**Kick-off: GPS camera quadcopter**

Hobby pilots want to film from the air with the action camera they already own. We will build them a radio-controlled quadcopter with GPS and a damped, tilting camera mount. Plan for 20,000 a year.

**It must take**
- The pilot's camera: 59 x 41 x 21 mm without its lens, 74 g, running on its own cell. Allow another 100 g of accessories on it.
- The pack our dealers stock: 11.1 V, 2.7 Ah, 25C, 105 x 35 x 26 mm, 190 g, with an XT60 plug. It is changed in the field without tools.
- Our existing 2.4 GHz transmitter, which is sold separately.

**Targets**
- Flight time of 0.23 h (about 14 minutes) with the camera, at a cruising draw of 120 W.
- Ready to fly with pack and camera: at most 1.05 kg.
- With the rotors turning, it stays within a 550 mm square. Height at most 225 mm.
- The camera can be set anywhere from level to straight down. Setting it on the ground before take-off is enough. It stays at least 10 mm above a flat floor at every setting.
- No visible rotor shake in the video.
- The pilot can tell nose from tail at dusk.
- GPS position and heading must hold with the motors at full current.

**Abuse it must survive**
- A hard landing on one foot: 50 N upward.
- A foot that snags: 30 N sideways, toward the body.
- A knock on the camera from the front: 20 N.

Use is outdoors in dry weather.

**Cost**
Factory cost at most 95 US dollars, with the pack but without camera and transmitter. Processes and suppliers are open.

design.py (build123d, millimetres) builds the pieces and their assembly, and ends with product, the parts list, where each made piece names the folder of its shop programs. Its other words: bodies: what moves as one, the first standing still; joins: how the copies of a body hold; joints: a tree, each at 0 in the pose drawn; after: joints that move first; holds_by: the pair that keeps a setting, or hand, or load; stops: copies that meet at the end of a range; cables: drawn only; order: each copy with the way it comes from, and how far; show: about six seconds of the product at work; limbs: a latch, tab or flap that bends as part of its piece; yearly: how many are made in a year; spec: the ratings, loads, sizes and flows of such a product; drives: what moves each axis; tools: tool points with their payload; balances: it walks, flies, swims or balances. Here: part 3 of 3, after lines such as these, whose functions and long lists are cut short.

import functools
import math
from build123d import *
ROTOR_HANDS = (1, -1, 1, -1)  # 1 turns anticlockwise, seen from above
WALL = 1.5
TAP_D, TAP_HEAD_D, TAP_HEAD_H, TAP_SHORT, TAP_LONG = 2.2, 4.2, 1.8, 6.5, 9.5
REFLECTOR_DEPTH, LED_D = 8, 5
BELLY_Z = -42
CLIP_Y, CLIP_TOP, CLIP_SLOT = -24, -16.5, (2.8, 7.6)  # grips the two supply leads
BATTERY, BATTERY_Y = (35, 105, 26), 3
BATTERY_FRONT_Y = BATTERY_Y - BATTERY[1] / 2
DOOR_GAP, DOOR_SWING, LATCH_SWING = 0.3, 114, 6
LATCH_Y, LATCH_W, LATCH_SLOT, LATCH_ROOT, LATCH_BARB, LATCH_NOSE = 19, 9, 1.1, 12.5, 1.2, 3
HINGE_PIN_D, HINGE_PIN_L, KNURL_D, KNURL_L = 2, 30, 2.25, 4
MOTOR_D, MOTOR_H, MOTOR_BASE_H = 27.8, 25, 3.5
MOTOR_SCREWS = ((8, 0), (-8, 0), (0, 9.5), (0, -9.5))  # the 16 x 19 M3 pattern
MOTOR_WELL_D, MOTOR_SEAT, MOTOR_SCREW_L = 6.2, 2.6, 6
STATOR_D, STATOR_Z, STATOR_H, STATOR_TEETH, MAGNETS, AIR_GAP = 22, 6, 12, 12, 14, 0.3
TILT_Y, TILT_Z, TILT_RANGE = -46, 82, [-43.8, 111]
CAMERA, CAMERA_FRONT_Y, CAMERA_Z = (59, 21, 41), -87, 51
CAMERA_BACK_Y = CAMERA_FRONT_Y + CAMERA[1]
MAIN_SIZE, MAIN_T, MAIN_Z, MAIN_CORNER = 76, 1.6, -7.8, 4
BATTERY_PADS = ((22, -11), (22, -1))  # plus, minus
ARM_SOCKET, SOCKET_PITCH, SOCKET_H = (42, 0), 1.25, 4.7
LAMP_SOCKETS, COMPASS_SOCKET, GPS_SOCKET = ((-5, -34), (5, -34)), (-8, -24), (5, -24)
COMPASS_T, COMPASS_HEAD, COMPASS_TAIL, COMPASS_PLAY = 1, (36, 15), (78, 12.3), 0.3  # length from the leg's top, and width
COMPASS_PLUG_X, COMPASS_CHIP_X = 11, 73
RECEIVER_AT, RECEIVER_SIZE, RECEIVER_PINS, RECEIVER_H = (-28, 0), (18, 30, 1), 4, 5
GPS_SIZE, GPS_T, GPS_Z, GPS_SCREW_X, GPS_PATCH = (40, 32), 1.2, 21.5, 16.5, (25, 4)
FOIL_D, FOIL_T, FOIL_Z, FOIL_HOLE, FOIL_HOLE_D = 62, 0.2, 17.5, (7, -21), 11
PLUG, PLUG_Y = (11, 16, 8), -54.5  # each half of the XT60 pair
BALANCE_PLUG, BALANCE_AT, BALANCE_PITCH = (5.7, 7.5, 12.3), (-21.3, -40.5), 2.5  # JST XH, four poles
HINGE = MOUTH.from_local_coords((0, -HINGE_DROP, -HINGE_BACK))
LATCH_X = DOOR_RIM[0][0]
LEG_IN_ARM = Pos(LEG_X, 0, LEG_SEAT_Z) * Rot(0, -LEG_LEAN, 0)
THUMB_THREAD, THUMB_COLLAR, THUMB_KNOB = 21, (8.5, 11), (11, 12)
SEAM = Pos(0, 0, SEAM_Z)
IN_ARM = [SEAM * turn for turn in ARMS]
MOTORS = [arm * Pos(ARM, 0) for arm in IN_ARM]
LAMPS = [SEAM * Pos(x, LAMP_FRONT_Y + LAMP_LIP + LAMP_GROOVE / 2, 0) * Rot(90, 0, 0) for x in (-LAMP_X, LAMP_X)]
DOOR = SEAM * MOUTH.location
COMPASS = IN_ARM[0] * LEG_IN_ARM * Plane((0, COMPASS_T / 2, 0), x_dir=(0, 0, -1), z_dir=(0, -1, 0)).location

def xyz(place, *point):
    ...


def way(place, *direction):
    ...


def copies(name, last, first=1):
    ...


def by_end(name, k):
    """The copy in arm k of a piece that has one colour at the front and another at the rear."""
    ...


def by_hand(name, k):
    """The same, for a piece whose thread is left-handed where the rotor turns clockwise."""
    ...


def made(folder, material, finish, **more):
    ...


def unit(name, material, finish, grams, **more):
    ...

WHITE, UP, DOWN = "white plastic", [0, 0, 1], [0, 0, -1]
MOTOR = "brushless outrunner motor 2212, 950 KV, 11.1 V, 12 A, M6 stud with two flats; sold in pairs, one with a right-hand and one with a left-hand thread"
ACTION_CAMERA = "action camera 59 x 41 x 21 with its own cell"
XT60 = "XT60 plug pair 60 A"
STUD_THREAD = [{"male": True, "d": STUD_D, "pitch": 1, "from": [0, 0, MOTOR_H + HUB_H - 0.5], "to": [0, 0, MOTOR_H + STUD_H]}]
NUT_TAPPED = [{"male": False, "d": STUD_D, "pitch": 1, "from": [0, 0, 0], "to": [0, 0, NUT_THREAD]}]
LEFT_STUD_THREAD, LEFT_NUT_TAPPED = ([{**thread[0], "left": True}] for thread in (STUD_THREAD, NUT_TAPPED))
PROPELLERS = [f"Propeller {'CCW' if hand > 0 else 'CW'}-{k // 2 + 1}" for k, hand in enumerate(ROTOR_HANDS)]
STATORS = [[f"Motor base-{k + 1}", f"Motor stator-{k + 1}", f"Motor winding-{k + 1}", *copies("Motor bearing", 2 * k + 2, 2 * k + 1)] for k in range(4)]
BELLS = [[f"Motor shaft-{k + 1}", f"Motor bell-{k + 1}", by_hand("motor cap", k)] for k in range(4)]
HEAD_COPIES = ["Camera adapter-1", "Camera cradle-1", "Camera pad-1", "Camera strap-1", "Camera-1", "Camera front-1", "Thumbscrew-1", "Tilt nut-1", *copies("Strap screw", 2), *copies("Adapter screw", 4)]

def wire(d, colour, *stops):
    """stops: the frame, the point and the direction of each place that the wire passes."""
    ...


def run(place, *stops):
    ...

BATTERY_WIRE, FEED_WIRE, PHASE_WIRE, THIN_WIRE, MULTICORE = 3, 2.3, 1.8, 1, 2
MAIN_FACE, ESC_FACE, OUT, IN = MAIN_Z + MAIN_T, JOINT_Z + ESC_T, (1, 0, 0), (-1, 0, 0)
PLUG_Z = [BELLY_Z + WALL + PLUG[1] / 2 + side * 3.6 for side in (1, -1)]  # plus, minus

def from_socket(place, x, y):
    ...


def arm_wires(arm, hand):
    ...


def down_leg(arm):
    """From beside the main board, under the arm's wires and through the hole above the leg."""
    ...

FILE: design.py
def body_wires():
    (x, y_plus), (_, y_minus) = BATTERY_PADS
    front, top, inlet, outlet = BATTERY_FRONT_Y, BELLY_Z + WALL + BATTERY[2], -PLUG[0], PLUG[0]
    clip_z = CLIP_TOP - CLIP_SLOT[1] + BATTERY_WIRE / 2 + 0.1
    wires = [
        # the pack's leads leave at one corner, beside the pull tab and the door's stop
        wire(BATTERY_WIRE, "red", *run(SEAM, ((-9, front + 1.5, top - 0.3), (-0.7, -0.5, 0.7)), ((-17, front - 3, -10), (-1, -0.3, 0)), ((-24.5, PLUG_Y + 1, -19), (0.05, 0, -1)), ((inlet, PLUG_Y, PLUG_Z[0]), (1, -0.05, 0.1)))),
        wire(BATTERY_WIRE, "black", *run(SEAM, ((-13.5, front, top - 3), (-0.6, -1, 0)), ((-21, PLUG_Y - 2.3, -27), (-0.05, 0, -1)), ((inlet, PLUG_Y, PLUG_Z[1]), (1, 0.25, 0)))),
        # the supply leads arch up behind their plug, so that it can be drawn out of the bay
        wire(BATTERY_WIRE, "red", *run(SEAM, ((outlet, PLUG_Y, PLUG_Z[0]), (1, -0.1, 0)), ((x - 0.5, PLUG_Y - 0.5, -20), (0.25, 0.25, 1)), ((x + 1, front + 3, -11), (0, 1, -0.05)),
                                       ((x, CLIP_Y, clip_z + BATTERY_WIRE), (0, 1, -0.2)), ((x, y_plus, MAIN_Z), UP))),
        wire(BATTERY_WIRE, "black", *run(SEAM, ((outlet, PLUG_Y, PLUG_Z[1]), (1, 0, 0.1)), ((x + 1.5, PLUG_Y + 1.5, -25), (0.05, 0.25, 1)), ((x, front + 4.5, -16.5), (0, 1, 0)),
                                         ((x, CLIP_Y, clip_z), (0, 1, -0.15)), ((x, y_minus - 13.5, MAIN_Z - 13.7), (0, 1, 0)), ((x, y_minus, MAIN_Z), UP))),
        # the GPS lead lies in a loop, so that the upper shell can be lifted and the lead unplugged
        wire(MULTICORE, "black", *from_socket(SEAM, *GPS_SOCKET), *run(SEAM, ((15, -22, 8), (0.8, 0.4, 0.25)), ((23, 0, 10.5), (0, 1, 0.05)), ((0, 23, 11), IN), ((-21, 0, 11), (0, -1, 0)),
                                                                      ((-2, -23.5, 10.5), (1, -0.2, 0.1)), ((FOIL_HOLE[0] - 0.5, FOIL_HOLE[1] - 0.5, FOIL_Z - 1), (0.25, 0.65, 0.8)), ((FOIL_HOLE[0], 1 - GPS_SIZE[1] / 2, GPS_Z - 1.5), (0, 1, 0)))),
        wire(MULTICORE, "yellow", *from_socket(SEAM, *COMPASS_SOCKET), (IN_ARM[0], (31, 12.8, 6.5), OUT), *down_leg(IN_ARM[0]), (COMPASS, (COMPASS_PLUG_X - 2, 0, COMPASS_T + 1.7), OUT)),
        # the receiver's aerial hangs in the rear right leg, away from the supply wires
        wire(THIN_WIRE, "grey", (SEAM, (RECEIVER_AT[0] - 7, 3, MAIN_FACE + RECEIVER_H + RECEIVER_SIZE[2]), (-0.4, 0, 1)), (IN_ARM[3], (35, 23, 3), (1, -0.3, 0)), *down_leg(IN_ARM[3]),
             (IN_ARM[3] * LEG_IN_ARM, (0, -5.9, -60), DOWN))]
    x, y = BALANCE_AT
    for k, colour in enumerate(("black", "blue", "yellow", "red")):
        z = BELLY_Z + WALL + BALANCE_PLUG[2] / 2 + (k - 1.5) * BALANCE_PITCH
        wires.append(wire(THIN_WIRE, colour, *run(SEAM, ((x + 7, front, z), (0, -1, 0)), ((x + 3.5, front - 3.2, z), IN), ((x, y - BALANCE_PLUG[1] / 2, z), (0, 1, 0)))))
    for (x, y), lamp in zip(LAMP_SOCKETS, LAMPS):
        for side, colour in ((-1, "red"), (1, "black")):
            pin_x = x + side * SOCKET_PITCH / 2
            wires.append(wire(THIN_WIRE, colour, *from_socket(SEAM, pin_x, y), (SEAM, (pin_x + 0.5 * x + side * 0.2, y - 6, 2), (0.12 * x, -1, 0)), (lamp, (side * 1.2, 0, -REFLECTOR_DEPTH - 6), UP)))
    return wires


product = {
    "name": "GPS camera quadcopter",
    "yearly": 20000,
    "pieces": {
        "Lower shell": made("lower_shell", "ABS", WHITE),
        "Upper shell": made("upper_shell", "ABS", WHITE),
        "Bay roof": made("bay_roof", "ABS", WHITE),
        "Battery door": made("battery_door", "ABS", WHITE),
        "Leg": made("leg", "ABS", WHITE),
        "Foot": made("foot", "TPE", "black plastic"),
        "Lamp lens": made("lamp_lens", "PC", "clear"),
        "Lamp reflector": made("lamp_reflector", "ABS", WHITE),
        "Front arm lens": made("arm_lens", "PC", "#3d9be9 plastic"),
        "Rear arm lens": made("arm_lens", "PC", "#f0481e plastic"),
        "Propeller CCW": made("propeller_ccw", "PA6-GF30", WHITE),
        "Propeller CW": made("propeller_cw", "PA6-GF30", WHITE),
        "Front propeller nut": made("propeller_nut", "aluminium 6061-T6", "black anodised", threads=NUT_TAPPED),
        "Rear propeller nut": made("propeller_nut", "aluminium 6061-T6", "red anodised", threads=NUT_TAPPED),
        "Front left-hand propeller nut": made("left_hand_nut", "aluminium 6061-T6", "black anodised", threads=LEFT_NUT_TAPPED),
        "Rear left-hand propeller nut": made("left_hand_nut", "aluminium 6061-T6", "red anodised", threads=LEFT_NUT_TAPPED),
        "Upper mount plate": made("upper_plate", "ABS", WHITE),
        "Lower mount plate": made("lower_plate", "ABS", WHITE),
        "Damper": made("damper", "silicone", "black rubber"),
        "Camera adapter": made("camera_adapter", "ABS", WHITE),
        "Camera cradle": made("camera_cradle", "ABS", "black plastic"),
        "Camera strap": made("camera_strap", "ABS", WHITE),
        "Main board": made("main_board", "FR4", "green plastic"),
        "Flight controller": made("flight_controller", "FR4", "green plastic"),
        "Speed controller": made("speed_controller", "FR4", "green plastic"),
        "LED strip": made("led_strip", "FR4", "white plastic"),
        "Compass": made("compass", "FR4", "green plastic"),
        "Shield foil": made("shield_foil", "copper", "copper"),
        "Battery pad": made("battery_pad", "foam", "black foam"),
        "Camera pad": made("camera_pad", "foam", "black foam"),
        "Barometer foam": made("barometer_foam", "foam", "black foam"),
        "Pull tab": made("pull_tab", "PET", "clear"),
        "Motor base": unit(MOTOR, "aluminium", "black anodised", 5.5, threads=[{"male": False, "d": 3, "pitch": 0.5, "from": [x, y, 0], "to": [x, y, MOTOR_BASE_H]} for x, y in MOTOR_SCREWS]),
        "Motor stator": unit(MOTOR, "electrical steel", "steel", 13),
        "Motor winding": unit(MOTOR, "copper", "copper", 8),
        "Motor bearing": unit(MOTOR, "bearing steel", "steel", 0.4),
        "Motor shaft": unit(MOTOR, "steel", "steel", 1.5),
        "Motor bell": unit(MOTOR, "steel and magnets", "black paint", 14),
        "Front motor cap": unit(MOTOR, "aluminium", "black anodised", 4.2, threads=STUD_THREAD),
        "Rear motor cap": unit(MOTOR, "aluminium", "red anodised", 4.2, threads=STUD_THREAD),
        "Front left-hand motor cap": unit(MOTOR, "aluminium", "black anodised", 4.2, threads=LEFT_STUD_THREAD),
        "Rear left-hand motor cap": unit(MOTOR, "aluminium", "red anodised", 4.2, threads=LEFT_STUD_THREAD),
        "Battery": unit("lithium polymer battery 3S 11.1 V 2.7 Ah 25C", "lithium polymer", "#1468c8 plastic", 190),
        "Battery plug": unit(XT60, "PA6", "yellow plastic", 3.3),
        "Supply plug": unit(XT60, "PA6", "yellow plastic", 3.4),
        "Balance plug": unit("JST XH balance plug, 4 poles, 2.5 mm pitch", "PA6", WHITE, 0.5),
        "Receiver": unit("2.4 GHz receiver module 5 V", "FR4", "green plastic", 4),
        "GPS module": unit("GPS module 5 V with a 25 mm patch aerial", "FR4 and ceramic", "#b89a74 plastic", 13),
        "Pin socket": unit("pin header, female 1x12, 2.54 mm pitch, 8.5 mm high, key plug in hole 12", "PBT and phosphor bronze", "black plastic", 0.5),
        "Pin row": unit("pin header 1x12, 2.54 mm pitch, straight, pin 12 left out", "PA6 and brass", "black plastic", 0.7),
        "Lamp LED": {"bought": "LED 5", "finish": "clear"},
        "Camera": unit(ACTION_CAMERA, "PC", "black plastic", 69),
        "Camera front": unit(ACTION_CAMERA, "PC", "#c4c4c8 plastic", 5),
        "Thumbscrew": unit("knurled thumbscrew M5x21", "aluminium", "aluminium", 6, threads=[{"male": True, "d": 5, "pitch": 0.8, "from": [0, 0, 0], "to": [0, 0, -THUMB_THREAD]}]),
        "Tilt nut": {"bought": "ISO4032 M5"},
        "Anti-drop washer": {"bought": "large_washer iso7093-m3x9", "material": "steel", "finish": "zinc steel"},
        "Door pin": unit(f"knurled hinge pin {HINGE_PIN_D} x {HINGE_PIN_L}", "stainless steel", "steel", 0.7),
        # a dry nylon patch locks them: liquid thread lock would crack the ABS
        "Motor screw, nylon patch": {"bought": f"ISO7045 M3x{MOTOR_SCREW_L}"},
        **{f"{name} screw": {"bought": f"TAPPING {TAP_D}x{TAP_LONG}"} for name in ("Shell", "Leg", "Board", "Anti-drop", "Strap", "Adapter")},
        **{f"{name} screw": {"bought": f"TAPPING {TAP_D}x{TAP_SHORT}"} for name in ("Lens", "Controller", "Flight controller", "GPS", "Mount")},
    },
    "bodies": {
        "frame": [],
        **{f"rotor {k + 1}": [*BELLS[k], PROPELLERS[k], by_hand("propeller nut", k)] for k in range(4)},
        "camera head": HEAD_COPIES,
        "door": ["Battery door-1"],
    },
    "joins": [
        *[[f"Foot-{k}", f"Leg-{k}", "press"] for k in (1, 2, 3, 4)],  # stretched over the barb ring, and keyed by the flat
        *[[f"Lamp LED-{k}", f"Lamp reflector-{k}", "glue"] for k in (1, 2)],
        *[[f"Pin socket-{k}", "Main board-1", "solder"] for k in (1, 2)],
        *[[f"Pin row-{k}", "Flight controller-1", "solder"] for k in (1, 2)],
        ["Receiver-1", "Main board-1", "solder"],
        ["Door pin-1", "Lower shell-1", "press"],  # by its knurl
        ["Balance plug-1", "Lower shell-1", "rests"],  # it hangs on its leads and lies loose in the bay
        ["Shield foil-1", "Upper shell-1", "glue"],
        # self-adhesive
        ["Battery pad-1", "Lower shell-1", "glue"],
        *[[pad, "Bay roof-1", "glue"] for pad in copies("Battery pad", 3, 2)],
        ["Camera pad-1", "Camera cradle-1", "glue"],
        ["Barometer foam-1", "Flight controller-1", "glue"],
        ["Pull tab-1", "Battery-1", "glue"],
        # each rubber button is pulled through its eye by hand
        *[[damper_copy, plate, "snap"] for damper_copy in copies("Damper", 4) for plate in ("Upper mount plate-1", "Lower mount plate-1")],
    ],
    "joints": [
        *[{"name": f"rotor {k + 1}", "type": "hinge", "on": "frame", "moves": f"rotor {k + 1}", "at": xyz(MOTORS[k], 0, 0, STATOR_Z), "axis": [0, 0, ROTOR_HANDS[k]]} for k in range(4)],
        # set by hand, level to straight down in use; the thumbscrew squeezes the five fingers together
        {"name": "camera tilt", "type": "hinge", "on": "frame", "moves": "camera head", "at": [0, TILT_Y, TILT_Z], "axis": [1, 0, 0], "range": TILT_RANGE, "holds_by": ["Camera adapter-1", "Lower mount plate-1"]},
        # once its latches are squeezed the door drops onto the camera's strap; both latches hold it shut, and one is named
        {"name": "door", "type": "hinge", "on": "frame", "moves": "door", "at": xyz(SEAM, *HINGE), "axis": [1, 0, 0], "range": [0, DOOR_SWING],
         "after": {"right latch": LATCH_SWING, "left latch": LATCH_SWING}, "holds_by": ["right latch", "Lower shell-1"]},
    ],
    "stops": [{"joint": "camera tilt", "at": TILT_RANGE[0], "between": ["Camera cradle-1", "Lower mount plate-1"]},
              {"joint": "camera tilt", "at": TILT_RANGE[1], "between": ["Adapter screw-1", "Lower mount plate-1"]},
              {"joint": "door", "at": DOOR_SWING, "between": ["Battery door-1", "Camera strap-1"]}],
    "limbs": [{"name": name, "of": "Battery door-1", "box": [[side * (LATCH_X + 0.1) - 3, LATCH_Y - (LATCH_W + LATCH_SLOT) / 2, -6], [side * (LATCH_X + 0.1) + 3, LATCH_Y + (LATCH_W + LATCH_SLOT) / 2, LATCH_ROOT - 1]],
               "at": xyz(DOOR, side * (LATCH_X - 1.7), LATCH_Y, LATCH_ROOT - 1), "axis": way(DOOR, 0, side, 0), "range": [0, LATCH_SWING]} for name, side in (("right latch", -1), ("left latch", 1))],
    # 950 rpm/V is 0.010 N m an ampere: 10 A lasting in the propeller's air, 12 A for a minute, rounded. The speed is the unloaded 10,500 rpm;
    #   with its propeller a rotor hovers at about 4,800 rpm and 4 A, and lifts 7 N at 8,500 rpm and 11.6 A. The stud's flats drive the propeller.
    #   On a full pack of 12.6 V the speed controller holds the current to 12 A.
    "drives": [{"joint": f"rotor {k}", "by": [f"Motor stator-{k}", f"Motor bell-{k}"], "rated": 0.1, "peak": 0.12, "speed": 63000} for k in (1, 2, 3, 4)],
    "tools": [{"on": "Camera cradle-1", "at": [0, CAMERA_BACK_Y, CAMERA_Z], "payload_kg": 0.1}],
    "balances": True,
    # Rails: 11.1 V from the battery through the XT60 plug and two 30 A fuses side by side, 10 A in a hover, 48 A at the peak (the pack gives 67 A);
    #   11.1 V, 0.15 A, through a 0.5 A resettable fuse to the arm lights;
    #   5 V, 0.25 A of 3 A, from the main board's converter to the flight controller, receiver, GPS module and nose lamps;
    #   3.3 V, 0.1 A of 0.6 A, from the flight controller's regulator to its processor, gyro and barometer, and to the compass.
    # Each motor: three phase wires from the speed controller in its arm (back-EMF sensing; no brake, no encoder). Each speed controller:
    #   a 20 A fuse, a shunt that it limits to 12 A by, a thermistor, and two feed wires and a throttle pair from the main board.
    #   Each arm light: a pair from the same 4-pole socket, switched by the main board's MOSFET.
    # GPS module (serial, 6 poles) and compass (I2C, 5 poles): a lead each, which fits no other socket. Receiver: on its pins.
    # There is no stop button: a stick command disarms the motors, and the battery's plug cuts the supply.
    # The pack has no guard of its own: the flight controller reads its voltage and lands before it is empty, and it is charged outside, through
    #   its balance plug. The camera runs on its own cell and has no lead. The boards' firmware and the leads' small plugs are left out
    "cables": [*body_wires(), *[one for arm, hand in zip(IN_ARM, ROTOR_HANDS) for one in arm_wires(arm, hand)]],
    "order": [
        {"put": ["Lower shell-1"]},
        {"put": [by_end("arm lens", k) for k in range(4)], "from": UP, "travel": 30},
        {"put": copies("LED strip", 4), "from": UP, "travel": 30},
        {"put": copies("Lens screw", 4), "from": UP, "travel": 30},
        {"put": ["Battery pad-1"], "path": [[0, -3, 0], [0, 0, 45]]},
        {"group": "roof", "steps": [
            {"put": ["Bay roof-1"]},
            {"put": copies("Battery pad", 3, 2), "from": DOWN, "travel": 15}]},
        {"put": ["@roof"], "from": UP, "travel": 30},
        {"group": "boards", "steps": [
            {"put": ["Main board-1"]},
            {"put": [*copies("Pin socket", 2), "Receiver-1"], "from": UP, "travel": 20}]},
        # motors, speed controllers and main board are soldered together outside, on a jig that has the shell's pattern, and are laid in from it as one
        {"put": ["@boards", *copies("Speed controller", 4), *[part for k in range(4) for part in STATORS[k] + BELLS[k]]], "from": UP, "travel": 40},
        {"put": copies("Motor screw, nylon patch", 16), "from": DOWN, "travel": 30},
        {"put": [*copies("Controller screw", 4), *copies("Board screw", 4)], "from": UP, "travel": 30},
        {"group": "controller", "steps": [
            {"put": ["Flight controller-1"]},
            {"put": copies("Pin row", 2), "from": DOWN, "travel": 15},
            {"put": ["Barometer foam-1"], "from": UP, "travel": 15}]},
        {"put": ["@controller"], "from": UP, "travel": 20},
        {"put": copies("Flight controller screw", 2), "from": UP, "travel": 20},
        *[step for k in (1, 2) for step in (
            {"group": f"lamp {k}", "steps": [
                {"put": [f"Lamp reflector-{k}"]},
                {"put": [f"Lamp LED-{k}"], "from": [0, 1, 0], "travel": 15}]},
            {"put": [f"@lamp {k}"], "from": UP, "travel": 25})],
        {"put": copies("Lamp lens", 2), "from": UP, "travel": 25},
        # the legs go on while the shell is open, so that the compass can be plugged in and the aerial fed down
        *[step for k in range(4) for step in (
            {"group": f"leg {k + 1}", "steps": [
                {"put": [f"Leg-{k + 1}"]},
                {"put": [f"Foot-{k + 1}"], "from": way(IN_ARM[k] * LEG_IN_ARM, 0, 0, -1), "travel": 25},
                *([{"put": ["Compass-1"], "from": way(IN_ARM[k] * LEG_IN_ARM, 0, 0, 1), "travel": 90}] if k == 0 else [])]},
            {"put": [f"@leg {k + 1}"], "from": DOWN, "travel": 30})],
        {"put": copies("Leg screw", 16), "from": DOWN, "travel": 20},
        {"group": "top", "steps": [
            {"put": ["Upper shell-1"]},
            {"put": ["GPS module-1"], "from": DOWN, "travel": 40},
            {"put": copies("GPS screw", 2), "from": DOWN, "travel": 40},
            {"put": ["Shield foil-1"], "from": DOWN, "travel": 30}]},
        {"put": ["@top"], "from": UP, "travel": 60},
        {"put": copies("Shell screw", 16), "from": DOWN, "travel": 40},
        {"group": "pack", "steps": [
            {"put": ["Battery-1"]},
            {"put": ["Pull tab-1"], "from": UP, "travel": 10}]},
        {"put": ["@pack"], "from": [0, -1, 0], "travel": 135},
        {"put": ["Balance plug-1"], "path": [[0, 0, 1], [0, -14.5, 0], [5, 0, 0], [0, -25, 0]]},
        # each half comes on its own leads, with the battery and the main board; they are mated outside and tucked in as a pair
        {"put": ["Battery plug-1", "Supply plug-1"], "path": [[0, 0, 1], [0, -35, 0]]},
        {"put": ["Battery door-1"], "from": way(DOOR, 0, 0, 1), "travel": 30},
        {"put": ["Door pin-1"], "from": [1, 0, 0], "travel": 32},
        # the dampers are buttoned in on the bench, where both sides of each eye can be reached
        {"group": "mount", "steps": [
            {"put": ["Upper mount plate-1"]},
            {"put": copies("Damper", 4), "from": DOWN, "travel": 20},
            {"put": ["Lower mount plate-1"], "from": DOWN, "travel": 20},
            {"put": ["Anti-drop washer-1"], "from": DOWN, "travel": 15},
            {"put": ["Anti-drop screw-1"], "from": DOWN, "travel": 20}]},
        {"put": ["@mount"], "from": DOWN, "travel": 20},
        {"put": copies("Mount screw", 4), "from": DOWN, "travel": 35},
        {"group": "head", "steps": [
            {"put": ["Camera cradle-1"]},
            {"put": ["Camera adapter-1"], "from": [0, 1, 0], "travel": 20},
            {"put": copies("Adapter screw", 4), "from": [0, 1, 0], "travel": 40},
            {"put": ["Camera pad-1"], "from": [0, -1, 0], "travel": 20},
            {"put": ["Camera-1", "Camera front-1"], "from": [0, -1, 0], "travel": 20},
            {"put": ["Camera strap-1"], "from": [0, -1, 0], "travel": 35},
            {"put": copies("Strap screw", 2), "from": [0, -1, 0], "travel": 35},
            {"put": ["Tilt nut-1"], "from": [1, 0, 0], "travel": 15}]},
        {"put": ["@head"], "from": DOWN, "travel": 25},
        {"put": ["Thumbscrew-1"], "from": [-1, 0, 0], "travel": 30},
        {"put": PROPELLERS, "from": UP, "travel": 25},
        {"put": [by_hand("propeller nut", k) for k in range(4)], "from": UP, "travel": 20},
    ],
    "show": [
        {"move": {"camera tilt": 50}, "seconds": 1.2},
        {"light": True, "seconds": 0.5},
        {"move": {f"rotor {k}": 2160 for k in (1, 2, 3, 4)}, "seconds": 3.5, "steady": True},
        {"move": {"camera tilt": 0}, "seconds": 1},
    ],
    "spec": {"grams": 874, "volts": 11.1, "watts": 120, "run_hours": 0.23, "use": "outdoor", "rpm": 5000,
             # a rotor's full thrust, a hard landing on one foot, a foot that snags, and a knock on the camera
             "loads": [{"on": "Front motor cap-1", "newtons": 7, "way": UP},
                       {"on": "Foot-1", "newtons": 50, "way": UP},
                       {"on": "Foot-2", "newtons": 30, "way": way(IN_ARM[1], -1, 0, 0)},
                       {"on": "Camera-1", "newtons": 20, "way": [0, 1, 0]}]},
}
